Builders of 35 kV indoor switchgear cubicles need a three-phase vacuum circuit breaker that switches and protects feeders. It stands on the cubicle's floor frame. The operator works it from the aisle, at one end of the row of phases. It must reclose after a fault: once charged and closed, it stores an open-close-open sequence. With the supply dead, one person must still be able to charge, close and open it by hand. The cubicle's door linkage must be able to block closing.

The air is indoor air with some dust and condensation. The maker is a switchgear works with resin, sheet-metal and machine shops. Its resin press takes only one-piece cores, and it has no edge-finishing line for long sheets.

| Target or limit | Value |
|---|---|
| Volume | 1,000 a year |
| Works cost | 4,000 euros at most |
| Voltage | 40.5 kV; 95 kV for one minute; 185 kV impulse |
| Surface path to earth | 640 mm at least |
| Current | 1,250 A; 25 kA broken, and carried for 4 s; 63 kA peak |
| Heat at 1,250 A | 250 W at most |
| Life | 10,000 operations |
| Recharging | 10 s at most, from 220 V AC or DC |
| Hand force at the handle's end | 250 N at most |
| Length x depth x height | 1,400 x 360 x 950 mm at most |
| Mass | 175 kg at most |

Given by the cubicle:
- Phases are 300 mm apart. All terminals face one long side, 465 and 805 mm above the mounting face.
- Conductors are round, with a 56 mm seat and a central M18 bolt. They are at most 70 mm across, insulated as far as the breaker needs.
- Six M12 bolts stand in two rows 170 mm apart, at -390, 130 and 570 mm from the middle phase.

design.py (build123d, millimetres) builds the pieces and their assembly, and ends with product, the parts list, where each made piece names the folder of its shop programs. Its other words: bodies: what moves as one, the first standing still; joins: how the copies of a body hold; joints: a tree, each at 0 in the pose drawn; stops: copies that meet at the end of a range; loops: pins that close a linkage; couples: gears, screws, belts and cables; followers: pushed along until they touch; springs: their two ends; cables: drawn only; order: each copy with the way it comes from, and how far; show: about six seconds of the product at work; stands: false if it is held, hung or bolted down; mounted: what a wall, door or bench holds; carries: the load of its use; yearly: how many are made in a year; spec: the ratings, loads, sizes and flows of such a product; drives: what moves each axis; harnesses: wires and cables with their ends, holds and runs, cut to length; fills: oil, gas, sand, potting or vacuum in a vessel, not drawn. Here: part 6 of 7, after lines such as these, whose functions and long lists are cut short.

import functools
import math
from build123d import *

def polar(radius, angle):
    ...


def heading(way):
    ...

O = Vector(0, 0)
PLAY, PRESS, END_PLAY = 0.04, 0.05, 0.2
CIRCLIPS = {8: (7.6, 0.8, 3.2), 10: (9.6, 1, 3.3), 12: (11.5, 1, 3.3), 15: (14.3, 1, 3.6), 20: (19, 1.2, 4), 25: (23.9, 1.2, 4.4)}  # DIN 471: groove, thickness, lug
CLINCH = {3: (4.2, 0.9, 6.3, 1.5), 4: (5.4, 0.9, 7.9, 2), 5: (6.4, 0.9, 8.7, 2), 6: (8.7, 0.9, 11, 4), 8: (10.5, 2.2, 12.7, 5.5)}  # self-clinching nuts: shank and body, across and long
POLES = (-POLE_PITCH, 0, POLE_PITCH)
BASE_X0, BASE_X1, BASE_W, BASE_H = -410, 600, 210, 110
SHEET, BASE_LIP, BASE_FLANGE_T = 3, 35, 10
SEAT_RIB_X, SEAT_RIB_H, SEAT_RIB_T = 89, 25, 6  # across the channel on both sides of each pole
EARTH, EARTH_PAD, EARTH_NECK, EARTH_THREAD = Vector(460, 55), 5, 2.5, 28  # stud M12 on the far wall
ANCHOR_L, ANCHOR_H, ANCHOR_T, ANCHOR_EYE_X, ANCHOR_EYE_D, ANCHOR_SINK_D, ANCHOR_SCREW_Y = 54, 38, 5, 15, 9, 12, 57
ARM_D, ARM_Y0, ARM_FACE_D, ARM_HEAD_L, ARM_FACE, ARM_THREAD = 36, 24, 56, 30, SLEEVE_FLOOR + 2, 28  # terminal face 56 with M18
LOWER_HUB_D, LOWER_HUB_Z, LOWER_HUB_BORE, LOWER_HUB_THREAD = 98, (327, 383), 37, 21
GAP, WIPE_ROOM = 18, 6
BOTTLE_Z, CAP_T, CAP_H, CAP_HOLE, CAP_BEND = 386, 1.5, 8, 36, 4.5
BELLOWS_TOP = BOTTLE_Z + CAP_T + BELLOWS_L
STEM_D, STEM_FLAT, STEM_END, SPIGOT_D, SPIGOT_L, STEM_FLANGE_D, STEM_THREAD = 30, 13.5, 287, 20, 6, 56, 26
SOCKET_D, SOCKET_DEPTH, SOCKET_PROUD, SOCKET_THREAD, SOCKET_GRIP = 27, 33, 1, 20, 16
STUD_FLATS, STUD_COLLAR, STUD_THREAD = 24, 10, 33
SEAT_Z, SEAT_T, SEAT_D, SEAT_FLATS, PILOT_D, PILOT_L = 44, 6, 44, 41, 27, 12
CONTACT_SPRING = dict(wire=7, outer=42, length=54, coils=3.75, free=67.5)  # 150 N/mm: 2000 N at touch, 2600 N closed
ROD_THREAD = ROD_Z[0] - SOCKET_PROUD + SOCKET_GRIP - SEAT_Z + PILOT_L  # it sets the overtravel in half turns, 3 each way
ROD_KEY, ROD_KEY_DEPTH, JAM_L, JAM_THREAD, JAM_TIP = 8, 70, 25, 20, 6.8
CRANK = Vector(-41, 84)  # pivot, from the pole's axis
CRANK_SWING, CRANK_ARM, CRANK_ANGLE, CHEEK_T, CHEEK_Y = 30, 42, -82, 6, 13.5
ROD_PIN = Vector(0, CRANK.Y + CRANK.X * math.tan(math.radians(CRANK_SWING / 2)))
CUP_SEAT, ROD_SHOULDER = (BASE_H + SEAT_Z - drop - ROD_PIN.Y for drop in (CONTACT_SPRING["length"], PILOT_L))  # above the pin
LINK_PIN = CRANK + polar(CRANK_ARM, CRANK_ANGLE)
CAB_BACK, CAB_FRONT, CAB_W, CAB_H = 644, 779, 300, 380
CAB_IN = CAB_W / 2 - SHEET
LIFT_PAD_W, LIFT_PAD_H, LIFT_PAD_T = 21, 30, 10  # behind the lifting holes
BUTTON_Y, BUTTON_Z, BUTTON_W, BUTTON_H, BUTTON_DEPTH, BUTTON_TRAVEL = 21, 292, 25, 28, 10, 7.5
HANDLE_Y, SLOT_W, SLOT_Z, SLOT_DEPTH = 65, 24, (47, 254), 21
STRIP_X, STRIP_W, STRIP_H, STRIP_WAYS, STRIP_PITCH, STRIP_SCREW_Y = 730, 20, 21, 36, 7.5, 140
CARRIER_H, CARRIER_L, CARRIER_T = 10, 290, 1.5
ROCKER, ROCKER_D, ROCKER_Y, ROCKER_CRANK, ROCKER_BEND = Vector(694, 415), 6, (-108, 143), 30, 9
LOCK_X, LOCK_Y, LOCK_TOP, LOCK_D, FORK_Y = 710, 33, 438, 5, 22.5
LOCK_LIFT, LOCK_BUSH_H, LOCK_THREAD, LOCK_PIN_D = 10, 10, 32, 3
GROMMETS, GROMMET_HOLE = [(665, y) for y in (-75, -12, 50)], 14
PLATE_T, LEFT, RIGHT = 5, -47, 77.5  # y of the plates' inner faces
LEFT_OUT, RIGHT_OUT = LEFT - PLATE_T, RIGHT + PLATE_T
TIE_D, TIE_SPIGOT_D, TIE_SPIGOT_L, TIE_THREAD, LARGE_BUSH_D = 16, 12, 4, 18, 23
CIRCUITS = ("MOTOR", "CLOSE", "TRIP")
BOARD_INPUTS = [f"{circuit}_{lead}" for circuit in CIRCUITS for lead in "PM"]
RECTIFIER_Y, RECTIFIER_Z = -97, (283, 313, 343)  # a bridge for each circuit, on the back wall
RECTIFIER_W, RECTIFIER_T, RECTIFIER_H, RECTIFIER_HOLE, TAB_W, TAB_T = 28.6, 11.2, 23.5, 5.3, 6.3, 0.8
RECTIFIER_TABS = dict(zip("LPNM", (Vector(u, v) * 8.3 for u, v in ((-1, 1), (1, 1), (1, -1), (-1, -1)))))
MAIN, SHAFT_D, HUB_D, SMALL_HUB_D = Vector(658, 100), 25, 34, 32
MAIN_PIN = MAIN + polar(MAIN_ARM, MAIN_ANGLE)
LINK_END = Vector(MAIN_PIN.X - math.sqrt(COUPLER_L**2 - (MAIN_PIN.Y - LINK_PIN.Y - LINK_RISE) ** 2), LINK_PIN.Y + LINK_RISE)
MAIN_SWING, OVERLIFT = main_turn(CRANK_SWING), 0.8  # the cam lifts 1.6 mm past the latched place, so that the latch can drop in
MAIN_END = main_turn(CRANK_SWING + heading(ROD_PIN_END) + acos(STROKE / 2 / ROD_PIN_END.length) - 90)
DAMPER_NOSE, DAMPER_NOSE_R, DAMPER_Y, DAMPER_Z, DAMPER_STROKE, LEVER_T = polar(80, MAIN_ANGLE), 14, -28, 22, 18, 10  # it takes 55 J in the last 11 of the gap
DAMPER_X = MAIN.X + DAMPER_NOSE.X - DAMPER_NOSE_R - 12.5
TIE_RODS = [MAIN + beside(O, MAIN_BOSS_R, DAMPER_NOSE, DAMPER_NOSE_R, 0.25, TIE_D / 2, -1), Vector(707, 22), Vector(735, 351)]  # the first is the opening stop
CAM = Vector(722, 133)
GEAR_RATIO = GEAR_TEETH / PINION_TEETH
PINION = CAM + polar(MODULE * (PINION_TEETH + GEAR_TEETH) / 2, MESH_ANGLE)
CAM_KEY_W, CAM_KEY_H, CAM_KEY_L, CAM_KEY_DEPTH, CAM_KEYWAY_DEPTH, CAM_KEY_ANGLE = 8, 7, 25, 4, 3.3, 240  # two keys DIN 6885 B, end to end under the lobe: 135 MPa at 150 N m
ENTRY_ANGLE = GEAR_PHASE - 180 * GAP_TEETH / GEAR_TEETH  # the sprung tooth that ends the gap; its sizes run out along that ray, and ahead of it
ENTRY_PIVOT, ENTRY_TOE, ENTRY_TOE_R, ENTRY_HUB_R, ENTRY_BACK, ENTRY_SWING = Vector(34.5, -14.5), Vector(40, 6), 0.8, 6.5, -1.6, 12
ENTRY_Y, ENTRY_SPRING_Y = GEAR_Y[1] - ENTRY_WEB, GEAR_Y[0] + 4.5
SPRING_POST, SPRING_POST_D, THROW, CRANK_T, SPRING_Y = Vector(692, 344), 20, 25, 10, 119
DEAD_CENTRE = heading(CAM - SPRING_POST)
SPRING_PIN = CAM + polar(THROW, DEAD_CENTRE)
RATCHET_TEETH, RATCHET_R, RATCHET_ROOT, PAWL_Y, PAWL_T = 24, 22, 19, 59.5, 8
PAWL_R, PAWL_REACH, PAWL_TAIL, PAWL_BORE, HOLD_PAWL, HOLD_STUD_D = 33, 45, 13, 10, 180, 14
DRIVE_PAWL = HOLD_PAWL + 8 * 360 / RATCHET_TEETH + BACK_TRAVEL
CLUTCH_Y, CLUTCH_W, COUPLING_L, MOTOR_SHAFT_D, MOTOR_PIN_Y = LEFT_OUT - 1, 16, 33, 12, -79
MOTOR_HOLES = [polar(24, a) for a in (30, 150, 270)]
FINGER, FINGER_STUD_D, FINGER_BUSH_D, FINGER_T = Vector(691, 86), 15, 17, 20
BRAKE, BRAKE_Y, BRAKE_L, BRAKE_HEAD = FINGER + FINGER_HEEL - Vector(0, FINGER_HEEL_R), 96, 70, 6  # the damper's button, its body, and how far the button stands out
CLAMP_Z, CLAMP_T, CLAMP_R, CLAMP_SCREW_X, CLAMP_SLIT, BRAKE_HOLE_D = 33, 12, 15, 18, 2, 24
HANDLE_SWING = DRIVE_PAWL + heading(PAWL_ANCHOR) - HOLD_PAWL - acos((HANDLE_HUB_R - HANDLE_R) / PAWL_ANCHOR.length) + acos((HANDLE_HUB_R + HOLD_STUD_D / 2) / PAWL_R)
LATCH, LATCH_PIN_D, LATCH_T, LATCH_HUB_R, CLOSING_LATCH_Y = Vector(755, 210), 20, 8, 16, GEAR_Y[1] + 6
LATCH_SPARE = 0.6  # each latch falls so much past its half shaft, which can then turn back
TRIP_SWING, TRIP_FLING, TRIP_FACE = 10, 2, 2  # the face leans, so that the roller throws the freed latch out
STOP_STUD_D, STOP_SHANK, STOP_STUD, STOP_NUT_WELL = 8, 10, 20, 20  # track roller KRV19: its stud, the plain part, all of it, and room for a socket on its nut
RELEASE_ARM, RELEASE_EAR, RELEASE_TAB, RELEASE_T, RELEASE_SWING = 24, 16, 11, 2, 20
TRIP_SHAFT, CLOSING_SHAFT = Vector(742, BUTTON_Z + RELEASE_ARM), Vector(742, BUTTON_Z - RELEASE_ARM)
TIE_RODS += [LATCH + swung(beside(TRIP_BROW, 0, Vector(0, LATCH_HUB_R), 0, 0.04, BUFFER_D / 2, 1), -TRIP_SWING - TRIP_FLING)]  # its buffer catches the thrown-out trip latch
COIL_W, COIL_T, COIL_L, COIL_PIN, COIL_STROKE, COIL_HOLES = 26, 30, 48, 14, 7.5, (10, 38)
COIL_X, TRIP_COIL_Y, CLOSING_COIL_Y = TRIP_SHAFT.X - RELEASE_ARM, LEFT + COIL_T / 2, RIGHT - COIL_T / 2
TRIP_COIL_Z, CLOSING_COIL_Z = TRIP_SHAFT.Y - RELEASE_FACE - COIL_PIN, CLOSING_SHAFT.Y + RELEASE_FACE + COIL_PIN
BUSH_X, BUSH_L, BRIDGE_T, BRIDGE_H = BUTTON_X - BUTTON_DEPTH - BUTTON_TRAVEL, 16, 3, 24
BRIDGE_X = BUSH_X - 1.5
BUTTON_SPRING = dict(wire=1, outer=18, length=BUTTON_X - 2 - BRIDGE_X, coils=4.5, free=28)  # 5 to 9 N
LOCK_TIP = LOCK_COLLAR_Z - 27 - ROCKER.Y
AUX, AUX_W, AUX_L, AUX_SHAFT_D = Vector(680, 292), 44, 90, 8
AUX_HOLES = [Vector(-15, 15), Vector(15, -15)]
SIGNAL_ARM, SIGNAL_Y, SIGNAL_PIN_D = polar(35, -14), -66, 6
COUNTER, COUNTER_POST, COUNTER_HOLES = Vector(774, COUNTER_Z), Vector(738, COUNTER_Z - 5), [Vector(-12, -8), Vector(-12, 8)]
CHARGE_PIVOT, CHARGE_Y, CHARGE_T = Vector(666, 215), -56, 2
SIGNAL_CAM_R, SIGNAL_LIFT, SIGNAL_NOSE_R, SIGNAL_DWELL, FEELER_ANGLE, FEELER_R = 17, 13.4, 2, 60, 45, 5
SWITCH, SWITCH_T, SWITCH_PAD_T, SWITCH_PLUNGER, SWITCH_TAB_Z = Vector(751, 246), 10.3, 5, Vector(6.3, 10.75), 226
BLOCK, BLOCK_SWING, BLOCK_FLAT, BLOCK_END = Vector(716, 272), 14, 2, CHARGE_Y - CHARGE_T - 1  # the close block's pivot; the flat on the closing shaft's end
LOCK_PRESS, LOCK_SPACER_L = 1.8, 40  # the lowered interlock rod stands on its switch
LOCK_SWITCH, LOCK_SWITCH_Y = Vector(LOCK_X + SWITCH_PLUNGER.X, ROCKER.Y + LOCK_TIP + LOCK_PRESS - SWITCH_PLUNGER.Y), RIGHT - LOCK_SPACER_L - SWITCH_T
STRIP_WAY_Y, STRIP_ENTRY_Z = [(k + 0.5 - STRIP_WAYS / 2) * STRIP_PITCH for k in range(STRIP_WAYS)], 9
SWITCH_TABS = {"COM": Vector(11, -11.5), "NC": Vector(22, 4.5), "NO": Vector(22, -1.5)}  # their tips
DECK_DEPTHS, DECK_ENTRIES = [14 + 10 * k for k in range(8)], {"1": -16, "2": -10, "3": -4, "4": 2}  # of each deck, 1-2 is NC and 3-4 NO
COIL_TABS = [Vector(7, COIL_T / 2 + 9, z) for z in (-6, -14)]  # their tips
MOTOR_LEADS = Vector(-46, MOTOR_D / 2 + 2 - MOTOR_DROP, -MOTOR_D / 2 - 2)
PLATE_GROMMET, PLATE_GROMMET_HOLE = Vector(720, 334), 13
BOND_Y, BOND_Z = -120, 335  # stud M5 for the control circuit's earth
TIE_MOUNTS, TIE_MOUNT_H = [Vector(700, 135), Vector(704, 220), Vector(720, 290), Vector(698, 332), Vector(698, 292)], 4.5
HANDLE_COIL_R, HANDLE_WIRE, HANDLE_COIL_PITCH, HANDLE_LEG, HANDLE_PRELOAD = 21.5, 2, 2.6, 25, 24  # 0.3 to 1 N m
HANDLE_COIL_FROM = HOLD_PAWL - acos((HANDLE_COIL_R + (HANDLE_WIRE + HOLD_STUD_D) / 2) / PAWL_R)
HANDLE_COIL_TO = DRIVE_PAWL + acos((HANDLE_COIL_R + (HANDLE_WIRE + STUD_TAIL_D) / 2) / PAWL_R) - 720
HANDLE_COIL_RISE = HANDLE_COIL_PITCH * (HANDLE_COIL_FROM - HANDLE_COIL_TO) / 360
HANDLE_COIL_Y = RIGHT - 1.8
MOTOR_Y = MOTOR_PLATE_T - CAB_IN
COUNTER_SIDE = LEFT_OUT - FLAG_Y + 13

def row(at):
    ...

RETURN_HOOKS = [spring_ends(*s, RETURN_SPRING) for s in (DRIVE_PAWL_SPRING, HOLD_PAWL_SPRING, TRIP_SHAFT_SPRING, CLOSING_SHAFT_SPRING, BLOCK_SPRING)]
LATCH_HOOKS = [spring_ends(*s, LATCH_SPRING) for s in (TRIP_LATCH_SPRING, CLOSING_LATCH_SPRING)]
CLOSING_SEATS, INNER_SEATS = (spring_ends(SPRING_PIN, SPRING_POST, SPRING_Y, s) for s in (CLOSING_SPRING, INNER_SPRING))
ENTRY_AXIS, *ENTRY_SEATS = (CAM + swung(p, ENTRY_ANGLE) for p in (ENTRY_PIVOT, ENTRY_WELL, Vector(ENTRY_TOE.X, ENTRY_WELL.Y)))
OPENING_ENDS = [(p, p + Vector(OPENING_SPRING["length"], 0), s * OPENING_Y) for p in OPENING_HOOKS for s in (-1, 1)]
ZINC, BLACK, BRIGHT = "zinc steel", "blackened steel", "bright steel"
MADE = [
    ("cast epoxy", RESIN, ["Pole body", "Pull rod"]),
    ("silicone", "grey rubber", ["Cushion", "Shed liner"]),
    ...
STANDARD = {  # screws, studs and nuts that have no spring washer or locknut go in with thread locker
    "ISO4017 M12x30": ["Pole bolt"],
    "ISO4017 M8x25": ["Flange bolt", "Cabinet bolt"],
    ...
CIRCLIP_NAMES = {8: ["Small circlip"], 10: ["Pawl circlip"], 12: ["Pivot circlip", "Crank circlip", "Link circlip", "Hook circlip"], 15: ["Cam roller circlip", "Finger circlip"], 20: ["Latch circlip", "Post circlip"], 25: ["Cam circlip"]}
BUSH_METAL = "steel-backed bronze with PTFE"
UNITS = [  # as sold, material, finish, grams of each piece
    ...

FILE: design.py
    ("wrapped composite bush 12 x 14 x 15", BUSH_METAL, "bronze", {"Coupler bush": 4.5}),
    ("wrapped composite bush 20 x 23 x 10", BUSH_METAL, "bronze", {"Handle bush": 7.5}),
    ("wrapped composite bush 20 x 23 x 10", BUSH_METAL, "bronze", {"Post bush": 7.5}),
    ("wrapped composite bush 20 x 23 x 15", BUSH_METAL, "bronze", {"Eye bush": 11}),
    ("wrapped composite bush 15 x 17 x 20", BUSH_METAL, "bronze", {"Finger bush": 7.5}),
    ("flanged composite bush 12 x 14 x 7, flange 20", BUSH_METAL, "bronze", {"Release bush": 3.3}),
    ("parallel key DIN 6885 A 6 x 6 x 25", "steel C45", BRIGHT, {"Flywheel key": 6.7}),
    ("parallel key DIN 6885 B 8 x 7 x 25", "steel C45", BRIGHT, {"Cam key": 11}),
    ("slotted spring pin ISO 8752 6 x 32", "spring steel", BLACK, {"Hub pin": 4.3}),
    ("slotted spring pin ISO 8752 4 x 30", "spring steel", BLACK, {"Signal cross pin": 1.8}),
    ("slotted spring pin ISO 8752 4 x 20", "spring steel", BLACK, {"Coupling pin": 1.2}),
    ("slotted spring pin ISO 8752 3 x 20", "spring steel", BLACK, {"Lever pin": 0.7}),
    ("slotted spring pin ISO 8752 3 x 16", "spring steel", BLACK, {"Grip pin": 0.5}),
    ("slotted spring pin ISO 8752 2 x 14", "spring steel", BLACK, {"Fork pin": 0.2}),
    ("necked grooved pin DIN 1469 4 x 8", "steel", BRIGHT, {"Stub post": 0.7}),
    ("necked grooved pin DIN 1469 4 x 14", "steel", BRIGHT, {"Short post": 1.3}),
    ("necked grooved pin DIN 1469 4 x 20", "steel", BRIGHT, {"Middle post": 1.9}),
    ("necked grooved pin DIN 1469 4 x 30", "steel", BRIGHT, {"Long post": 2.9}),
]


def thread(male, d, pitch, z0, z1, at=O):
    return {"male": male, "d": d, "pitch": pitch, "from": [at.X, at.Y, z0], "to": [at.X, at.Y, z1]}


THREADS = {
    "Terminal arm": [thread(False, 18, 2.5, ARM_FACE, ARM_FACE - ARM_THREAD)],
    "Moving stem": [thread(False, 12, 1.75, 0, STEM_THREAD)],
    "Rod stud": [thread(True, 12, 1.75, STUD_COLLAR + STUD_THREAD, STUD_COLLAR), thread(True, 16, 2, 1 - SOCKET_THREAD, 0)],
    "Rod socket": [thread(False, 16, 2, -SOCKET_PROUD, SOCKET_THREAD - SOCKET_PROUD)],
    "Spring seat": [thread(False, 16, 2, -PILOT_L, SEAT_T)],
    "Rod end": [thread(True, 16, 2, ROD_SHOULDER + ROD_THREAD, ROD_SHOULDER), thread(False, 8, 1.25, ROD_SHOULDER + ROD_THREAD, ROD_SHOULDER + ROD_THREAD - JAM_THREAD)],
    "Earth stud": [thread(True, 12, 1.75, EARTH_PAD + EARTH_THREAD, EARTH_PAD)],
    "Interlock rod": [thread(True, LOCK_D, 0.8, LOCK_TIP, LOCK_TIP + LOCK_THREAD)],
    "Interlock collar": [thread(False, LOCK_D, 0.8, 0, 6)],
    "Base flange": [thread(False, 20, 1.5, 0, BASE_FLANGE_T, Vector(DAMPER_Y, DAMPER_Z))],
    **{name: [thread(False, 8, 1.25, CLINCH[8][3], -CLINCH[8][1])] for name in ("Flange nut", "Back nut")},
    "Damper body": [thread(True, 20, 1.5, -3, -80)],
    "Closing damper body": [thread(True, 20, 1.5, -3, 6 - BRAKE_L)],
    "Damper clamp": [thread(False, 20, 1.5, 0, CLAMP_T)],
    "Lifting pad": [thread(False, 12, 1.75, 0, LIFT_PAD_T)],
    "Stop roller": [thread(True, STOP_STUD_D, 1.25, -STOP_SHANK, -STOP_STUD)],
    "Motor case": [thread(False, 6, 1, 0, -12, p) for p in MOTOR_HOLES],
    "Auxiliary switch": [thread(False, 4, 0.7, 0, -7, p) for p in AUX_HOLES],
    "Coil case": [{"male": False, "d": 4, "pitch": 0.7, "from": [0, -COIL_T / 2, -h], "to": [0, 7 - COIL_T / 2, -h]} for h in COIL_HOLES],
}

pieces = {name: {"folder": name.lower().replace(" ", "_"), "material": material, "finish": finish} for material, finish, names in MADE for name in names}
pieces |= {name: {"folder": "button", "material": "ABS V0", "finish": finish} for name, finish in (("Trip button", "#e0303c plastic"), ("Close button", "#12a058 plastic"))}
pieces |= {name: {"bought": size} for size, names in STANDARD.items() for name in names}
pieces |= {name: {"bought": f"shaft circlip DIN 471 {d} x {CIRCLIPS[d][1]}", "material": "spring steel", "finish": BLACK, "flexible": True} for d, names in CIRCLIP_NAMES.items() for name in names}
pieces |= {name: {"bought": unit, "material": material, "finish": finish, "grams": grams} for unit, material, finish, parts in UNITS for name, grams in parts.items()}
for name, threads in THREADS.items():
    pieces[name]["threads"] = threads


def of(name, *numbers):
    return [f"{name}-{n}" for n in numbers]


def first(count, name):
    return of(name, *range(1, count + 1))


def nth(number, *names):
    return [f"{name}-{number}" for name in names]


def one(*names):
    return nth(1, *names)


def four(name, phase):
    return of(name, *range(4 * phase - 3, 4 * phase + 1))


def spot(at, y=0):
    return [at.X, y, at.Y]


# ---------------------------------------------------------------- bodies and joins

PHASES = (1, 2, 3)
bodies = {  # track rollers, and pins held by circlips, also turn in their places
    "frame": one("Base channel"),
    "main lever": one("Main shaft", "Main hub", "Damper arm", "Cam roller", "Cam roller pin", "Cam roller circlip", "Latch roller", "Small pin", "Hub pin", "Shaft lever")
    + first(2, "Main cheek") + first(2, "Roller washer") + nth(2, "Link circlip", "Signal cross pin") + ["Main pin-1", "Small circlip-1"],
    "coupler": one("Coupler") + first(2, "Coupler bush"),
    "link": first(2, "Link flat") + first(3, "Link spacer") + one("Link pin", "Link circlip") + first(2, "Hook pin") + first(4, "Hook circlip"),
    **{f"crank {i}": nth(i, "Crank hub", "Crank cheek", "Crank bush") + nth(3 + i, "Crank cheek", "Crank bush", "Crank pin", "Crank circlip") for i in PHASES},
    **{f"cup {i}": nth(i, "Spring cup", "Crank pin", "Crank circlip") for i in PHASES},
    **{f"contact {i}": nth(i, "Moving stem", "Contact cup", "Contact support", "Contact disc", "Bellows shield", "Stud washer", "Rod stud", "Pull rod", "Rod socket", "Jam screw", "Spring seat", "Rod end") + of("Rod socket", 3 + i) for i in PHASES},
    "damper": one("Damper rod"),
    "charging shaft": one("Charging shaft", "Closing cam", "Large gear", "Entry pin", "Stop roller", "Roller nut", "Signal cam", "Signal cross pin") + first(2, "Cam key") + first(2, "Cam circlip") + ["Post circlip-3"],
    "entry tooth": one("Entry tooth"),
    "damper finger": one("Damper finger", "Finger bush"),
    "closing damper": one("Closing damper rod"),
    "spring rod": one("Spring rod", "Eye bush", "Closing spring", "Inner spring"),  # the springs are only seated on the rod, and swing with it
    "spring sleeve": one("Spring sleeve", "Spring post") + first(2, "Post circlip") + ["Hub pin-3"],
    "pinion": one("Pinion shaft", "Ratchet wheel", "Flywheel", "Flywheel bush", "Flywheel hub", "Flywheel key") + ["Hub pin-2"],
    "motor": one("Motor shaft", "Motor coupling", "Coupling pin", "Roller clutch"),
    "handle": one("Handle lever", "Handle bush", "Handle grip", "Drive pawl stud", "Middle post") + first(2, "Grip pin"),
    "drive pawl": one("Pawl", "Short post"),
    "holding pawl": nth(2, "Pawl", "Short post"),
    "trip latch": one("Trip latch", "Long post"),
    "closing latch": ["Closing latch-1", "Middle post-3"],
    "trip shaft": one("Trip shaft", "Trip plate") + of("Plate screw", 1, 2),
    "closing shaft": one("Closing shaft", "Closing plate") + of("Plate screw", 3, 4),
    "trip button": one("Button stem", "Stem clip", "Trip button"),
    "close button": nth(2, "Button stem", "Stem clip") + one("Close button"),
    "trip coil": ["Coil plunger-1"],
    "closing coil": ["Coil plunger-2"],
    "signal link": one("Signal link", "Position flag", "Counter pin") + first(2, "Signal pin") + first(2, "Signal clip") + first(2, "Flag screw") + ["Stop pin-2"],
    "close block": one("Close block", "Stub post"),
    "auxiliary switch": one("Auxiliary shaft", "Switch lever", "Lever pin"),
    "counter": one("Counter lever"),
    "charge flag": one("Charge flag"),
    **{f"limit switch {k}": nth(k, "Limit plunger") for k in (1, 2, 3)},
    "rocker": one("Rocker rod", "Rocker fork", "Fork pin") + first(3, "Rocker collar") + first(3, "Collar screw"),
    "interlock": one("Interlock rod", "Interlock sleeve", "Interlock pin", "Interlock collar", "Interlock nut"),
    "interlock switch": one("Interlock plunger"),
}


def join(kind, host, *guests):
    return [[guest, host, kind] for guest in guests]


def paired(kind, guests, hosts):
    return [[guest, host, kind] for guest, host in zip(guests, hosts)]


def chained(kind, *copies):
    return paired(kind, copies, copies[1:])


def moulded(outer, *inserts):
    return [[outer, insert, "overmould"] for insert in inserts]


def pole_joins(i):
    j = 3 + i
    return [
        *chained("braze", *nth(i, "Contact support", "Contact disc", "Contact cup", "Moving stem", "Bellows shield")),
        *chained("braze", *nth(j, "Contact support", "Contact disc", "Contact cup"), f"Fixed stem-{i}", *nth(j, "End cap", "Ceramic"), *nth(i, "Centre ring", "Ceramic", "End cap", "Bellows")),
        *paired("braze", of("End shield", i, j) + of("Arc shield", i), of("End cap", i, j) + of("Centre ring", i)),
        *paired("braze", of("Terminal arm", i, j), nth(i, "Lower hub", "Upper hub")),
        *join("weld", f"End shield-{j}", f"Getter-{i}"),  # two spots
        *join("glue", *nth(i, "Pole body", "Rod guide")),
        *paired("press", nth(i, "Stem guide", "Hub plug"), nth(i, "End cap", "Upper hub")),
        *join("press", f"Lower hub-{i}", *of("Guide dowel", 2 * i - 1, 2 * i)),
        *moulded(f"Cushion-{i}", *of("Ceramic", i, j)),
        *moulded(*nth(i, "Pole body", "Cushion", "Fixed stem", "Lower hub", "Upper hub"), *of("Terminal arm", i, j), *four("Foot insert", i)),
        *moulded(*nth(i, "Shed liner", "Pole body")),
        *moulded(f"Pull rod-{i}", *of("Rod socket", i, j)),
        *join("press", f"Crank hub-{i}", *of("Crank cheek", i, j), *of("Crank bush", i, j)),
    ]


joins = [  # clinch nuts, studs and standoffs lock by cold flow as they are pressed in; epoxy and silicone are cast round their inserts
    *[entry for i in PHASES for entry in pole_joins(i)],
    *join("weld", *one("Base channel", "Base end", "Base flange", "Earth stud"), *first(6, "Seat rib")),
    *join("weld", *one("Base end", "Lifting lug")),
    *join("weld", *one("Cabinet back", "Cabinet floor", "Near side", "Far side")),
    *join("weld", *one("Cabinet floor", "Near side", "Far side")),
    *join("weld", *one("Main hub", "Damper arm"), *first(2, "Main cheek")),
    *paired("weld", first(2, "Lifting pad"), one("Near side", "Far side")),
    *join("weld", *one("Near plate", "Main boss", "Large boss")),
    *join("weld", *one("Far plate", "Finger stud", "Damper clamp"), *nth(2, "Main boss", "Large boss")),
    *paired("press", one("Eye bush", "Entry pin", "Finger bush"), one("Spring rod", "Large gear", "Damper finger")),
    *join("press", "Hub pin-3", *one("Spring sleeve", "Spring post")),
    *join("press", "Coupler-1", *first(2, "Coupler bush")),
    *join("press", *one("Cabinet back", "Interlock bush", "Bond stud"), *first(4, "Board standoff"), *first(3, "Rectifier stud"), *first(4, "Roof nut")),
    *paired("press", first(4, "Cleat nut"), first(2, "Spring anchor") * 2),
    *paired("press", of("Flange nut", 1, 3, 2, 4) + first(2, "Back nut"), one("Near plate", "Far plate") * 3),
    *join("press", "Cabinet floor-1", *first(2, "Cover nut")),
    *join("press", "Front cover-1", *first(2, "Tongue nut")),
    *join("press", "Terminal carrier-1", *first(2, "Strip nut")),
    *join("press", "Gate guard-1", *first(2, "Gate nut")),
    *join("press", *one("Fork pin", "Rocker fork", "Rocker rod")),
    *join("glue", "Tie rod-4", "Latch buffer-1"),
    *join("glue", *one("Latch stop", "Stop buffer")),
    *chained("glue", *one("Flywheel", "Flywheel bush", "Flywheel hub")),
    *paired("press", first(2, "Stop pin") + one("Stub post"), one("Near plate", "Signal link", "Close block")),
    *paired("snap", first(2, "Shaft boss"), one("Near side", "Far side")),
    *join("press", *one("Near plate", "Small boss", "Post bush", "Plate grommet"), *first(2, "Flag stud"), *of("Release bush", 1, 2), *of("Short post", 3, 5), "Long post-2"),
    *join("press", *one("Far plate", "Holding pawl stud"), *nth(2, "Small boss", "Post bush"), *of("Release bush", 3, 4), "Short post-4", "Middle post-2", "Long post-3"),
    *[entry for size in ("Main", "Large", "Small") for entry in paired("press", first(2, f"{size} bearing"), first(2, f"{size} boss"))],
    *paired("press", first(2, "Hub pin") * 2, one("Main shaft", "Pinion shaft", "Main hub", "Ratchet wheel")),
    *paired("press", first(2, "Signal cross pin") * 2, one("Charging shaft", "Main shaft", "Signal cam", "Shaft lever")),
    *chained("press", *one("Auxiliary shaft", "Lever pin", "Switch lever")),
    *chained("press", *one("Roller clutch", "Motor coupling", "Coupling pin", "Motor shaft")),
    *join("press", *one("Handle lever", "Handle bush", "Drive pawl stud", "Middle post"), *first(2, "Grip pin")),
    *join("press", "Handle grip-1", *first(2, "Grip pin")),
    *paired("press", first(2, "Short post") + ["Long post-1", "Middle post-3"], first(2, "Pawl") + one("Trip latch", "Closing latch")),
    *join("press", *one("Interlock sleeve", "Interlock pin")),
    *join("press", "Button bridge-1", *first(2, "Button bush")),
    *paired("press", first(2, "Button stem") + one("Counter pin", "Interlock pin"), one("Trip button", "Close button", "Signal link", "Interlock rod")),
    *paired("snap", first(2, "Stem clip") + first(2, "Signal clip"), first(2, "Button stem") + first(2, "Signal pin")),
    *paired("snap", first(2, "Flag stud"), first(2, "Flag clip")),
    *join("snap", "Cabinet back-1", *first(3, "Grommet")),
    *join("glue", "Fascia-1", *first(3, "Window pane")),
    *join("glue", "Near side-1", *first(len(TIE_MOUNTS), "Tie mount")),
]

# ---------------------------------------------------------------- motion

FRONT, REAR, FAR, NEAR, ABOVE, BELOW = [1, 0, 0], [-1, 0, 0], [0, 1, 0], [0, -1, 0], [0, 0, 1], [0, 0, -1]
CCW, CW = NEAR, FAR  # senses of turning in side view
CLOSING_SWING, PAWL_SWING, FLAG_SWING, COUNTER_SWING, PLUNGER_TRAVEL = 9, 12, 9, 30, 2.2
ROCKER_SWING = heading(Vector(LOCK_X - ROCKER.X, LOCK_LIFT))
FINGER_SWING, BRAKE_STROKE = (-3.5, 15.5), (-3, 12)


def joint(kind, body, at, y, axis, span=None, on="frame", **more):
    return {"name": body, "type": kind, "on": on, "moves": body, "at": spot(at, y), "axis": axis, **({"range": list(span)} if span else {}), **more}


joints = [
    joint("hinge", "main lever", MAIN, 0, CCW, (0, MAIN_END), after={"trip button": BUTTON_TRAVEL}),  # the cam closes it, the latch holds it at MAIN_SWING, button or coil frees it; the rest is spare
    joint("hinge", "coupler", MAIN_PIN, 0, CCW, on="main lever"),
    joint("hinge", "link", LINK_END, 0, CCW, on="coupler"),
    *[joint("hinge", f"crank {i}", p, 0, CCW) for i, p in zip(PHASES, row(CRANK))],
    *[joint("slide", f"cup {i}", p, 0, ABOVE, (0, GAP + WIPE_ROOM)) for i, p in zip(PHASES, row(ROD_PIN))],
    *[joint("slide", f"contact {i}", p, 0, ABOVE, (-WIPE_ROOM, 0), on=f"cup {i}") for i, p in zip(PHASES, row(ROD_PIN))],
    joint("slide", "damper", Vector(DAMPER_X, DAMPER_Z), DAMPER_Y, FRONT, (0, DAMPER_STROKE)),
    joint("hinge", "motor", PINION, MOTOR_PIN_Y, CW),
    joint("hinge", "pinion", PINION, 0, CW),
    joint("hinge", "charging shaft", CAM, 0, CCW, after={"close button": BUTTON_TRAVEL, "main lever": MAIN_SWING + OVERLIFT}),  # it turns one way, waits at CHARGED for button or coil, and its cam lifts the main lever
    joint("hinge", "entry tooth", ENTRY_AXIS, ENTRY_Y, CCW, (0, ENTRY_SWING), on="charging shaft"),  # the free-running pinion folds it
    joint("hinge", "damper finger", FINGER, BRAKE_Y, CCW, FINGER_SWING),
    joint("slide", "closing damper", BRAKE, BRAKE_Y, ABOVE, BRAKE_STROKE),
    joint("hinge", "spring sleeve", SPRING_POST, SPRING_Y, CCW),
    joint("slide", "spring rod", SPRING_PIN, SPRING_Y, spot(polar(-1, DEAD_CENTRE)), (0, 2 * THROW), on="spring sleeve"),
    joint("hinge", "handle", PINION, HANDLE_Y, CW, (0, HANDLE_SWING)),  # its pawl turns the pinion three ratchet teeth a stroke
    joint("hinge", "drive pawl", PINION + polar(PAWL_R, DRIVE_PAWL), PAWL_Y, CCW, (0, PAWL_SWING), on="handle"),
    joint("hinge", "holding pawl", PINION + polar(PAWL_R, HOLD_PAWL), PAWL_Y, CCW, (0, PAWL_SWING)),
    joint("hinge", "trip latch", LATCH, 0, CCW, (-TRIP_FLING, TRIP_SWING + LATCH_SPARE)),
    joint("hinge", "closing latch", LATCH, CLOSING_LATCH_Y, CCW, (0, CLOSING_SWING)),
    joint("hinge", "trip shaft", TRIP_SHAFT, 0, CW, (0, RELEASE_SWING)),
    joint("hinge", "closing shaft", CLOSING_SHAFT, 0, CCW, (0, RELEASE_SWING)),
    joint("slide", "trip button", Vector(BUSH_X, BUTTON_Z), -BUTTON_Y, REAR, (0, BUTTON_TRAVEL)),
    joint("slide", "close button", Vector(BUSH_X, BUTTON_Z), BUTTON_Y, REAR, (0, BUTTON_TRAVEL)),
    joint("slide", "trip coil", Vector(COIL_X, TRIP_COIL_Z), TRIP_COIL_Y, ABOVE, (0, COIL_STROKE)),
    joint("slide", "closing coil", Vector(COIL_X, CLOSING_COIL_Z), CLOSING_COIL_Y, BELOW, (0, COIL_STROKE)),
    joint("hinge", "signal link", MAIN + SIGNAL_ARM, SIGNAL_Y, CCW, on="main lever"),
    joint("hinge", "auxiliary switch", AUX, LEFT, CCW),
    joint("hinge", "counter", COUNTER, LEFT_OUT - COUNTER_SIDE, CW, (0, COUNTER_SWING)),
    joint("hinge", "charge flag", CHARGE_PIVOT, CHARGE_Y, CCW, (0, FLAG_SWING)),
    *[joint("slide", f"limit switch {k}", SWITCH - SWITCH_PLUNGER, LEFT_OUT - SWITCH_PAD_T - (k - 0.5) * SWITCH_T, ABOVE, (0, PLUNGER_TRAVEL)) for k in (1, 2, 3)],
    joint("hinge", "rocker", ROCKER, 0, CCW, (0, ROCKER_SWING)),  # the cubicle's linkage raises and holds it
    joint("slide", "interlock", Vector(LOCK_X, CAB_H), LOCK_Y, ABOVE, (0, LOCK_LIFT)),
    joint("slide", "interlock switch", Vector(LOCK_X, ROCKER.Y + LOCK_TIP), LOCK_SWITCH_Y + SWITCH_T / 2, ABOVE, (0, LOCK_PRESS)),
    joint("hinge", "close block", BLOCK, CHARGE_Y, CW, (0, BLOCK_SWING)),
]
stops = [
    {"joint": name, "at": at, "between": list(pair)}
    for name, at, *pair in [
        ("main lever", 0, "Damper arm-1", "Tie rod-1"),
        *[(f"contact {i}", 0, f"Rod end-{i}", f"Spring cup-{i}") for i in PHASES],
        *[(f"contact {i}", -WIPE_ROOM, f"Rod end-{i}", f"Crank pin-{i}") for i in PHASES],
        *[("entry tooth", at, "Entry tooth-1", "Large gear-1") for at in (0, ENTRY_SWING)],
        ("handle", 0, "Handle lever-1", "Handle stop-1"),
        ("handle", HANDLE_SWING, "Handle lever-1", "Holding pawl stud-1"),
        ("trip latch", TRIP_SWING + LATCH_SPARE, "Trip latch-1", "Stop buffer-1"),
        ("trip latch", -TRIP_FLING, "Trip latch-1", "Latch buffer-1"),
        ("closing latch", 0, "Closing latch-1", "Latch stop-2"),
        ("trip shaft", RELEASE_SWING, "Trip plate-1", "Stop pin-1"),
        ("close block", BLOCK_SWING, "Close block-1", "Closing shaft-1"),
        ("trip button", 0, "Stem clip-1", "Button bush-1"),
        ("trip button", BUTTON_TRAVEL, "Trip button-1", "Button bush-1"),
        ("close button", 0, "Stem clip-2", "Button bush-2"),
        ("close button", BUTTON_TRAVEL, "Close button-1", "Button bush-2"),
        ("rocker", 0, "Rocker fork-1", "Rocker bracket-1"),
        ("interlock", 0, "Interlock sleeve-1", "Interlock bush-1"),
        ("interlock", LOCK_LIFT, "Interlock collar-1", "Closing plate-1"),
    ]
]
loops = [
    *[{"between": ["link", f"crank {i}"], "at": spot(p), "axis": CCW} for i, p in zip(PHASES, row(LINK_PIN))],
    *[{"between": [f"crank {i}", f"cup {i}"], "type": "slot", "at": spot(p), "axis": CCW, "along": spot(polar(1, -CRANK_SWING))} for i, p in zip(PHASES, row(ROD_PIN))],
    {"between": ["spring rod", "charging shaft"], "at": spot(SPRING_PIN, SPRING_Y), "axis": CCW},
    {"between": ["signal link", "auxiliary switch"], "at": spot(AUX + SIGNAL_ARM, SIGNAL_Y), "axis": CCW},
    {"between": ["rocker", "interlock"], "type": "slot", "at": [LOCK_X, FORK_Y, ROCKER.Y], "axis": CCW, "along": FRONT},
]
couples = [
    {"follows": "pinion", "drive": "charging shaft", "ratio": GEAR_RATIO, "between": one("Pinion shaft", "Large gear")},  # the pinion drives while charging, and runs free in the gear's gap once charged
    {"follows": "motor", "drive": "pinion", "ratio": 1, "friction": True, "between": one("Roller clutch", "Pinion shaft")},  # a one-way clutch: the motor stands while handle or closing spring turns the pinion
]
followers = [  # a latch gives way only once its half shaft has turned, and its tail pushes that shaft aside on the way back
    {"joint": name, "between": list(pair), "toward": toward}
    for name, toward, *pair in [
        *[(f"contact {i}", 1, *of("Contact disc", i, 3 + i)) for i in PHASES],
        ("damper", 1, "Damper rod-1", "Damper arm-1"),
        ("damper finger", 1, "Damper finger-1", "Charging shaft-1"),  # the closing damper's return spring lifts it
        ("closing damper", 1, "Closing damper rod-1", "Damper finger-1"),
        ("drive pawl", -1, "Pawl-1", "Ratchet wheel-1"),
        ("holding pawl", -1, "Pawl-2", "Ratchet wheel-1"),
        ("trip latch", 1, "Trip latch-1", "Latch roller-1"),
        ("closing latch", -1, "Closing latch-1", "Stop roller-1"),
        ("trip shaft", -1, "Trip plate-1", "Button stem-1", "Coil plunger-1"),
        ("closing shaft", -1, "Closing plate-1", "Button stem-2", "Coil plunger-2"),
        ("close block", 1, "Close block-1", "Stop pin-2", "Closing shaft-1"),
        ("interlock switch", 1, "Interlock plunger-1", "Interlock rod-1"),
        ("counter", -1, "Counter lever-1", "Counter pin-1"),
        ("charge flag", -1, "Charge flag-1", "Signal cam-1"),
        *[(f"limit switch {k}", -1, f"Limit plunger-{k}", "Charge flag-1") for k in (1, 2, 3)],
    ]
]


def spring(copy, body_a, body_b, a, b, y=0, y_b=None):
    return {"copy": copy, "from": [body_a, spot(a, y)], "to": [body_b, spot(b, y if y_b is None else y_b)]}


def upright(name, body_a, z0, z1):
    return [spring(f"{name}-{i}", body_a.format(i), f"contact {i}", Vector(x, BASE_H + z0), Vector(x, BASE_H + z1)) for i, x in zip(PHASES, POLES)]


HANDLE_TIPS = [PINION + polar(HANDLE_COIL_R, a) + polar(HANDLE_LEG, a + turn) for a, turn in ((HANDLE_COIL_FROM, 90), (HANDLE_COIL_TO, -90))]

springs = [
    *upright("Contact spring", "cup {}", SEAT_Z - CONTACT_SPRING["length"], SEAT_Z),
    *upright("Bellows", "frame", BOTTLE_Z + CAP_T, BELLOWS_TOP),  # a seal, whose upper end is brazed to the moving stem's shield
    *upright("Flexible link", "frame", LOWER_HUB_Z[0], STEM_END),  # no spring: limp foils, clamped at both ends
    *[spring(f"Opening spring-{k}", "frame", "link", *ends) for k, ends in enumerate(OPENING_ENDS, 1)],
    spring("Entry spring-1", "charging shaft", "entry tooth", *ENTRY_SEATS, ENTRY_SPRING_Y),
    spring("Closing spring-1", "spring rod", "spring sleeve", *CLOSING_SEATS),
    spring("Inner spring-1", "spring rod", "spring sleeve", *INNER_SEATS),
    spring("Return spring-1", "drive pawl", "handle", *RETURN_HOOKS[0]),
    spring("Return spring-2", "holding pawl", "frame", *RETURN_HOOKS[1]),
    spring("Return spring-3", "trip shaft", "frame", *RETURN_HOOKS[2]),
    spring("Return spring-4", "closing shaft", "frame", *RETURN_HOOKS[3]),
    spring("Return spring-5", "close block", "frame", *RETURN_HOOKS[4]),
    spring("Latch spring-1", "trip latch", "frame", *LATCH_HOOKS[0]),
    spring("Latch spring-2", "closing latch", "frame", *LATCH_HOOKS[1]),
    *[spring(f"Button spring-{k}", "frame", body, Vector(BRIDGE_X, BUTTON_Z), Vector(BRIDGE_X + BUTTON_SPRING["length"], BUTTON_Z), s * BUTTON_Y) for k, body, s in ((1, "trip button", -1), (2, "close button", 1))],
    spring("Handle spring-1", "frame", "handle", *HANDLE_TIPS, HANDLE_COIL_Y, HANDLE_COIL_Y - HANDLE_COIL_RISE),
]
drives = [
    {"joint": "charging shaft", "by": one("Motor case", "Motor shaft"), "rated": 93, "peak": 105, "speed": 24, "brake": False},  # through pinion and gear, as far as CHARGED; the closing spring drives the rest of the turn
    {"joint": "trip coil", "by": nth(1, "Coil case", "Coil plunger"), "rated": 60, "peak": 60, "speed": 500, "brake": False},
    {"joint": "closing coil", "by": nth(2, "Coil case", "Coil plunger"), "rated": 60, "peak": 60, "speed": 500, "brake": False},
]

# ---------------------------------------------------------------- wiring


def end(copy, by, out, pins, **more):
    middle = sum((Vector(p) for p in pins.values()), O) / len(pins)
    return {"on": copy, "by": by, "at": list(middle), "out": out, "pins": {str(name): list(p) for name, p in pins.items()}, **more}


def strip_ways(ways):
    return end("Terminal strip-1", "ferrule", REAR, {n: (STRIP_X - STRIP_W / 2, STRIP_WAY_Y[n - 1], CAB_H + CARRIER_H + STRIP_ENTRY_Z) for n in ways})


def decks(*numbers):
    """The switch is wired on the bench, while the far plate is off; the looms go into the cabinet on it."""
    return end("Auxiliary switch-1", "ferrule", ABOVE, {f"{n}{entry}": (AUX.X + x, LEFT + DECK_DEPTHS[n - 1], AUX.Y + AUX_W / 2) for n in numbers for entry, x in DECK_ENTRIES.items()}, after="Auxiliary screw-1")


def switch_tabs(k, contact):
    return end(f"Limit switch-{k}", "spade 4.8", REAR, {tab: spot(SWITCH - SWITCH_TABS[tab], LEFT_OUT - SWITCH_PAD_T - (k - 0.5) * SWITCH_T) for tab in ("COM", contact)}, row=FAR)


def coil_tabs(k, y, z, way):
    return end(f"Coil case-{k}", "spade 4.8", [0, way, 0], {n: (COIL_X + tab.X, y + way * tab.Y, z + way * tab.Z) for n, tab in enumerate(COIL_TABS, 1)}, row=FRONT)


def rectifier_tabs(k):
    return end(f"Rectifier-{k}", "spade 6.3", FRONT, {lead: (CAB_BACK + SHEET + RECTIFIER_H, RECTIFIER_Y + tab.X, RECTIFIER_Z[k - 1] + tab.Y) for lead, tab in RECTIFIER_TABS.items()}, row=FAR)


def side_tie(k, bundle):
    return {"tie": f"Tie mount-{k}", "at": spot(TIE_MOUNTS[k - 1], TIE_MOUNT_H + bundle / 2 - CAB_IN), "along": ABOVE}


def rod_tie(y, bundle):
    return {"tie": "Tie rod-3", "at": spot(TIE_RODS[2] + polar((TIE_D + bundle) / 2, 225), y), "along": FAR}


def loom(name, ends, holds, runs, wires):
    return {"name": name, "after": "Interlock nut-1", "ends": ends, "holds": holds, "runs": runs, "wires": wires}


def signal_loom(name, way, grommet, length, *numbers):
    """Two decks of the auxiliary switch, to eight ways of the strip."""
    ends = {"strip": strip_ways(range(way, way + 8)), "switch": decks(*numbers)}
    wires = [[f"AUX_{pin}", f"strip.{n}", f"switch.{pin}", "1 mm2 grey", 2] for n, pin in zip(ends["strip"]["pins"], ends["switch"]["pins"])]
    return loom(name, ends, {}, [{"via": ["strip", length, [*grommet, CAB_H], "switch"], "cover": "ties"}], wires)


harnesses = [
    loom(
        "Supply",
        {
            "strip": strip_ways(range(6, 13)),
            **{f"bridge{k}": rectifier_tabs(k) for k in (1, 2, 3)},
            "board": {"board": "Control board-1", "ref": "J1"},
            "earth": {"on": "Bond stud-1", "by": "ring M5", "at": [CAB_BACK + SHEET, BOND_Y, BOND_Z], "out": ABOVE, "row": FRONT},
        },
        {"fork": {"at": [692, -104, 364], "along": NEAR}, "upper": side_tie(4, 8), "lower": side_tie(5, 8)},
        [
            {"via": ["strip", 112, [*GROMMETS[0], CAB_H], "fork", 53, "upper", 41, "lower", 68, "board"], "cover": "ties"},
            ["fork", 62, "earth"],
            ["lower", 60, "bridge1"],
            ["upper", 62, "bridge2"],
            ["upper", 68, "bridge3"],
        ],
        [
            *[[f"{circuit}_{lead}", f"strip.{2 * k + n}", f"bridge{k}.{lead}", "1 mm2 grey", 1] for k, circuit in enumerate(CIRCUITS, 1) for n, lead in enumerate("LN", 4)],
            *[[net, f"bridge{(n + 1) // 2}.{net[-1]}", f"board.{n}", "1 mm2 black", 1] for n, net in enumerate(BOARD_INPUTS, 1)],
            ["PE", "strip.12", "earth.1", "1.5 mm2 green-yellow"],
        ],
    ),
    loom(
        "Mechanism",
        {
            "board": {"board": "Control board-1", "ref": "J2"},
            "motor": {"on": "Motor case-1", "by": "lead", "at": spot(PINION + MOTOR_LEADS, MOTOR_Y - MOTOR_LEADS.Z), "out": ABOVE, "row": FRONT, "pitch": 3},
            "trip": coil_tabs(1, TRIP_COIL_Y, TRIP_COIL_Z, 1),
            "close": coil_tabs(2, CLOSING_COIL_Y, CLOSING_COIL_Z, -1),
            "limit1": switch_tabs(1, "NC"),
            "limit2": switch_tabs(2, "NC"),
            "limit3": switch_tabs(3, "NO"),
            "lock": end("Interlock switch-1", "spade 4.8", REAR, {tab: spot(LOCK_SWITCH + Vector(-p.X, p.Y), LOCK_SWITCH_Y + SWITCH_T / 2) for tab, p in SWITCH_TABS.items()}, row=FAR),
            "switch": decks(1, 2),
        },
        {
            "fork": {"at": [699, -122, 186], "along": NEAR},
            "low": side_tie(1, 5), "middle": side_tie(2, 10), "high": side_tie(3, 8),
            "rod1": rod_tie(-24, 9), "rod2": rod_tie(-6, 7),
            "rod3": {"tie": "Tie rod-4", "at": spot(TIE_RODS[3] + polar(TIE_D / 2 + 3.5, 90), 20), "along": FAR},
        },
        [
            {"via": ["board", 29, "fork", 45, "middle", 75, "high", 160, spot(PLATE_GROMMET, LEFT_OUT), "rod1", 100, spot(SPRING_POST + Vector(0, 18), -20), "switch"], "cover": "ties"},
            ["fork", 60, "low", 75, "motor"],
            ["middle", 105, "limit1"],
            ["middle", 95, "limit2"],
            ["middle", 92, [692, -105, 251], "limit3"],
            ["rod1", 85, "trip"],
            ["rod1", 18, "rod2", 65, "close"],
            ["rod2", 125, [708, 8, 320], [705, 2, 275], "rod3", 80, [664, 42, 245], "lock"],
        ],
        [
            [net, a, b, "1 mm2 black", amps]  # two wires on one pin share a twin ferrule or one crimp
            for amps, circuit in (
                (0.5, [("MOTOR_P", "board.1", "limit1.COM"), ("MOTOR_LINK", "limit1.NC", "limit2.COM"), ("MOTOR_A", "limit2.NC", "board.3"), ("MOTOR_A", "board.3", "motor.1"), ("MOTOR_M", "motor.2", "board.2")]),
                (1, [("CLOSE_OUT", "board.4", "limit3.COM"), ("CHARGED", "limit3.NO", "switch.11"), ("CLOSE_COIL", "switch.12", "close.1"), ("CLOSE_FREE", "close.2", "lock.NO"), ("CLOSE_M", "lock.COM", "switch.14"), ("CLOSE_M", "switch.14", "board.6")]),
                (1, [("CLOSE_COIL", "switch.12", "board.7"), ("CLOSE_FREE", "close.2", "board.8")]),  # to the closing coil's diode
                (0.01, [("PUMP", "board.5", "switch.13"), ("PUMP", "switch.13", "lock.NC")]),
                (1, [("TRIP_P", "board.9", "switch.23"), ("TRIP_COIL", "switch.24", "trip.1"), ("TRIP_M", "trip.2", "board.10")]),
            )
            for net, a, b in circuit
        ],
    ),
    signal_loom("Near signals", 13, GROMMETS[1], 125, 3, 4),
    signal_loom("Far signals", 25, GROMMETS[2], 135, 7, 8),
]

# ---------------------------------------------------------------- order of assembly


def put(way, travel, *copies):
    return {"put": list(copies), "from": way, "travel": travel}


def stack(way, travel, *copies):
    return [put(way, travel, copy) for copy in copies]


def led(moves, *copies):
    """Straight moves (way, travel), from the place outward."""
    return {"put": list(copies), "path": [[travel * k for k in way] for way, travel in moves]}


def from_below(way, travel, *copies):
    return led([(way, travel), (BELOW, 130)], *copies)


def from_front(way, travel, *copies):
    return led([(way, travel), (FRONT, 220)], *copies)


def poured(*copies):
    return {"put": list(copies), "in_place": "poured"}


def group(name, start, *steps):
    return {"group": name, "steps": [{"put": [start]}, *steps]}


def pole_groups(i):
    j = 3 + i
    return [
        group(f"moving contact {i}", f"Moving stem-{i}", *stack(ABOVE, 40, *nth(i, "Contact cup", "Contact support", "Contact disc")), *stack(BELOW, 200, *nth(i, "Bellows shield", "Bellows"))),
        group(f"fixed contact {i}", f"Fixed stem-{i}", *stack(BELOW, 140, *nth(j, "End cap", "End shield"), f"Getter-{i}", *nth(j, "Contact cup", "Contact support", "Contact disc"))),
        group(f"lower terminal {i}", f"Lower hub-{i}", put(FAR, 40, f"Terminal arm-{i}"), put(ABOVE, 20, *of("Guide dowel", 2 * i - 1, 2 * i))),
        group(f"upper terminal {i}", f"Upper hub-{i}", put(FAR, 40, f"Terminal arm-{j}")),
        group(f"pull rod {i}", f"Rod socket-{j}", poured(f"Pull rod-{i}"), put(BELOW, 40, f"Rod socket-{i}")),  # both sockets lie in the mould before the pour
        group(f"sprung rod {i}", f"Rod end-{i}", *stack(ABOVE, 140, *nth(i, "Spring cup", "Contact spring", "Spring seat", "Jam screw"), f"@pull rod {i}")),
        group(
            f"pole {i}", f"End cap-{i}",
            *stack(ABOVE, 280, f"End shield-{i}", f"@moving contact {i}", *nth(i, "Ceramic", "Centre ring", "Arc shield"), f"Ceramic-{j}", f"@fixed contact {i}"),
            put(BELOW, 150, f"Stem guide-{i}"),
            poured(f"Cushion-{i}"),
            put(BELOW, 150, f"@lower terminal {i}"),
            *stack(ABOVE, 80, f"@upper terminal {i}", *nth(i, "Hub washer", "Hub screw", "Hub plug")),
            poured(f"Pole body-{i}"),
            put(BELOW, 40, *four("Foot insert", i)),  # they are screwed to the mould before the pour
            poured(f"Shed liner-{i}"),
            put(BELOW, 350, f"Flexible link-{i}"),
            put(BELOW, 350, *four("Link washer", i)),
            put(BELOW, 350, *four("Link screw", i)),
            *stack(BELOW, 350, *nth(i, "Stud washer", "Rod stud"), f"@sprung rod {i}", f"Rod guide-{i}"),
        ),
        group(f"crank {i}", f"Crank hub-{i}", *stack(NEAR, 30, *nth(i, "Crank cheek", "Crank bush")), *stack(FAR, 30, *nth(j, "Crank cheek", "Crank bush"))),
    ]


base_steps = [
    {"put": one("Base channel")},
    *[put(REAR, x - BASE_X0 + 20, f"Seat rib-{6 - k}") for k, x in enumerate(x + s * SEAT_RIB_X for x in POLES[::-1] for s in (1, -1))],
    *stack(REAR, 20, *one("Base end", "Lifting lug")),
    put(FRONT, 20, "Base flange-1"),
    *stack(FAR, 40, *one("Earth stud", "Earth washer", "Earth nut")),
    *[step for i in PHASES for step in pole_groups(i)],
    *stack(ABOVE, 140, *[f"@pole {i}" for i in PHASES]),
    led([(BELOW, 45), (FAR, 8), (BELOW, 80)], *of("Crank bracket", 1, 2, 3)),
    led([(BELOW, 45), (NEAR, 8), (BELOW, 80)], *of("Crank bracket", 4, 5, 6)),
    put(BELOW, 140, *first(12, "Pole washer")),
    put(BELOW, 140, *first(12, "Pole bolt")),
    *stack(BELOW, 120, *[f"@crank {i}" for i in PHASES]),
    put(NEAR, 160, *first(3, "Pivot pin"), *first(3, "Crank pin")),
    from_below(FAR, 5, *first(3, "Pivot circlip"), *first(3, "Crank circlip")),
    group("link", "Link flat-1", put(FAR, 20, *first(3, "Link spacer")), put(FAR, 20, "Link flat-2"), put(NEAR, 60, *first(2, "Hook pin")), put(NEAR, 35, *of("Hook circlip", 1, 2)), put(FAR, 35, *of("Hook circlip", 3, 4))),
    put(BELOW, 70, "@link"),
    from_below(NEAR, 45, *of("Crank pin", 4, 5, 6)),
    from_below(FAR, 5, *of("Crank circlip", 4, 5, 6)),
    *[from_below(way, 40, f"Anchor cleat-{k}") for k, way in enumerate((FAR, FAR, NEAR, NEAR), 1)],
    put(NEAR, 30, *four("Anchor bolt", 1)),
    put(FAR, 60, *four("Anchor bolt", 2)),
    from_below(FAR, 70, *four("Anchor nut", 2)),
    from_below(NEAR, 70, *four("Anchor nut", 1)),
    *[group(f"anchor {k}", f"Spring anchor-{k}", put(ABOVE, 10, *of("Cleat nut", k, k + 2))) for k in (1, 2)],
    *[led([(FRONT, ANCHOR_L + 2), (BELOW, 40)], f"@anchor {k}") for k in (1, 2)],
    put(BELOW, 30, *first(4, "Cleat bolt")),
]
mechanism_groups = [
    group("coupler", "Coupler-1", put(FAR, 20, *first(2, "Coupler bush"))),
    group(
        "main lever", "Main hub-1",
        *stack(NEAR, 60, *one("Main cheek", "Damper arm")),
        put(FAR, 80, "Main cheek-2"),
        put(FRONT, 80, *one("Cam roller", "Latch roller")),
        put(FRONT, 80, *first(2, "Roller washer")),
        put(REAR, 60, "@coupler"),
        put(FAR, 70, "Cam roller pin-1"),
        put(NEAR, 70, *one("Cam roller circlip", "Small pin", "Main pin")),
        put(FAR, 70, "Link circlip-2", "Small circlip-1"),
    ),
    group("flywheel", "Flywheel hub-1", *stack(FAR, 40, *one("Flywheel bush", "Flywheel"))),
    group("pinion", "Pinion shaft-1", put(FRONT, 20, "Flywheel key-1"), put(NEAR, 70, "@flywheel")),
    group("large gear", "Large gear-1", put(spot(polar(1, ENTRY_ANGLE)), 30, "Entry spring-1"), put(FAR, 20, "Stop roller-1"), *stack(NEAR, 35, *one("Roller nut", "Entry tooth", "Entry pin"))),
    group("finger", "Damper finger-1", put(FAR, 30, "Finger bush-1")),
    group(
        "handle", "Handle lever-1",
        *stack(NEAR, 40, *one("Handle bush", "Middle post", "Pawl", "Drive pawl stud", "Short post", "Return spring")),
        put(FRONT, 50, "Handle grip-1"),
        put(FAR, 30, *first(2, "Grip pin")),
    ),
    group("closing spring", "Spring rod-1", put(FAR, 40, "Eye bush-1"), *stack(spot(polar(-1, DEAD_CENTRE)), 200, *one("Inner spring", "Closing spring", "Spring sleeve"))),  # a fixture holds it compressed until both eyes are on
    group("trip latch", "Trip latch-1", put(NEAR, 20, "Long post-1")),
    group("trip shaft", "Trip shaft-1", put(BELOW, 20, "Trip plate-1"), put(BELOW, 40, *of("Plate screw", 1, 2))),
    group("closing shaft", "Closing shaft-1", put(ABOVE, 20, "Closing plate-1"), put(ABOVE, 40, *of("Plate screw", 3, 4))),
    group("gate guard", "Gate guard-1", put(NEAR, 30, *first(2, "Gate nut"))),
    group(
        "far plate", "Far plate-1",
        *stack(NEAR, 40, "Finger stud-1", *nth(2, "Main boss", "Large boss")),
        put(FAR, 20, "Damper clamp-1"),
        put(FRONT, 10, *of("Flange nut", 3, 4), "Back nut-2"),
        put(NEAR, 60, *nth(2, "Small boss", "Post bush", "Latch stop"), *of("Release bush", 3, 4), *one("Handle stop", "Holding pawl stud"), "Short post-4", "Middle post-2", "Long post-3"),
        put(FAR, 30, *nth(2, "Main bearing", "Large bearing"), *of("Stop screw", 2, 3), "Small bearing-2", "Stud nut-1"),
        *stack(NEAR, 40, "Handle spring-1", "Pawl-2", "Pawl circlip-1", "Short post-2"),
        put(REAR, 130, "Return spring-2"),
        put(NEAR, 60, *nth(2, "Coil case", "Coil plunger")),
        put(NEAR, 60, "@gate guard"),
        put(FAR, 30, *of("Coil screw", 3, 4), *first(2, "Gate screw")),
    ),
    group(
        "buttons", "Button bridge-1",
        put(FRONT, 30, *first(2, "Button bush")),
        put(FRONT, 50, *first(2, "Button stem"), *first(2, "Button spring")),
        put(FRONT, 20, *one("Trip button", "Close button")),
        led([(NEAR, 14), (ABOVE, 30)], *first(2, "Stem clip")),
    ),
    {"group": "motor", "steps": [
        {"put": one("Motor case", "Motor shaft")},
        put(NEAR, 20, "Motor plate-1"),
        put(NEAR, 20, *first(3, "Motor screw")),
        *stack(FAR, 30, *one("Motor coupling", "Roller clutch")),
        put(FRONT, 60, "Coupling pin-1"),
    ]},
    group(
        "signal link", "Signal link-1",
        put(FAR, 30, *first(2, "Signal pin"), "Stop pin-2"),
        put(NEAR, 40, *one("Shaft lever", "Switch lever", "Position flag", "Counter pin")),
        put(NEAR, 40, *first(2, "Flag screw")),
        put(REAR, 90, *first(2, "Signal clip")),
    ),
    group(
        "mechanism", "Near plate-1",
        put(FAR, 40, *one("Main boss", "Large boss")),
        put(FRONT, 10, *of("Flange nut", 1, 2), "Back nut-1"),
        put(FAR, 70, *of("Release bush", 1, 2), *one("Small boss", "Post bush", "Plate grommet", "Latch stop", "Stop pin"), "Short post-3", "Long post-2", *first(4, "Tie rod")),
        put(NEAR, 50, *one("Main bearing", "Large bearing", "Small bearing", "Stop screw"), *first(2, "Flag stud"), "Short post-5"),
        led([(NEAR, 5), (FRONT, 3), (NEAR, 45)], *four("Tie washer", 1)),
        put(NEAR, 50, *four("Tie bolt", 1)),
        put(FAR, 170, *one("Auxiliary switch", "Auxiliary shaft")),
        put(FAR, 140, *one("Coil case", "Coil plunger")),
        put(NEAR, 50, *first(2, "Auxiliary screw"), *first(2, "Coil screw")),
        put(FAR, 100, *one("Latch buffer", "Stop buffer")),
        *stack(FAR, 190, "@main lever", "@pinion", "@large gear", "Ratchet wheel-1"),
        put(FRONT, 110, "Closing cam-1", "Hub pin-2"),
        *stack(FAR, 150, "@handle", "@trip shaft", "@closing shaft"),
        *stack(FRONT, 130, "@trip latch", "Closing latch-1"),
        *stack(FAR, 70, "Middle post-3", "@far plate"),
        put(FAR, 40, *four("Tie washer", 2)),
        put(FAR, 40, *four("Tie bolt", 2)),
        put(FRONT, 70, *one("Near spacer", "Middle spacer")),
        put(REAR, 170, "Far spacer-1"),
        put(FAR, 170, *one("Latch pin", "Spring post")),
        put(NEAR, 40, *one("Latch circlip", "Post circlip")),
        put(FAR, 60, *nth(2, "Latch circlip", "Post circlip")),
        put(FRONT, 110, "Cam circlip-1"),
        put(FAR, 210, "Charging shaft-1"),
        *[led([(FAR, (3 - k) * CAM_KEY_L + END_PLAY), (spot(polar(1, CAM_KEY_ANGLE)), 6), (REAR, 9), (ABOVE, 60), (REAR, 150)], f"Cam key-{k}") for k in (1, 2)],
        {"put": ["Cam circlip-2"], "in_place": "opened"},  # it is threaded on as the shaft goes in, and waits by the far boss for the keys
        *stack(FAR, 60, "@finger", "Finger circlip-1"),
        put(BELOW, 80, *one("Closing damper body", "Closing damper rod")),
        put(FAR, 60, "Clamp screw-1"),
        put(FRONT, 110, "Latch spring-1", "Return spring-3"),
        led([(BELOW, 16), (REAR, 25), (BELOW, 30), (REAR, 150)], "Return spring-4"),
        led([(BELOW, 15), (NEAR, 4), (FRONT, 100)], "Latch spring-2"),
        led([(BELOW, 2), (REAR, 150)], *first(2, "Switch spacer")),
        led([(BELOW, 2), (REAR, 150)], *one("Interlock switch", "Interlock plunger")),
        put(FAR, 40, *of("Switch washer", 3, 4)),
        put(FAR, 80, *first(2, "Spacer screw")),
        led([(NEAR, 6), (REAR, 150)], *of("Switch nut", 3, 4)),
        *stack(FAR, 60, "@closing spring", "Post circlip-3"),
        put(spot(polar(1, DEAD_CENTRE + 90)), 130, "Hub pin-3"),
        put(FRONT, 70, "@buttons"),
        put(NEAR, 50, *of("Bridge screw", 1, 2)),
        put(FAR, 80, *of("Bridge screw", 3, 4)),
        put(NEAR, 40, "Signal cam-1"),
        led([(spot(polar(1, FEELER_ANGLE - 90)), 36), (NEAR, 40)], "Signal cross pin-1"),
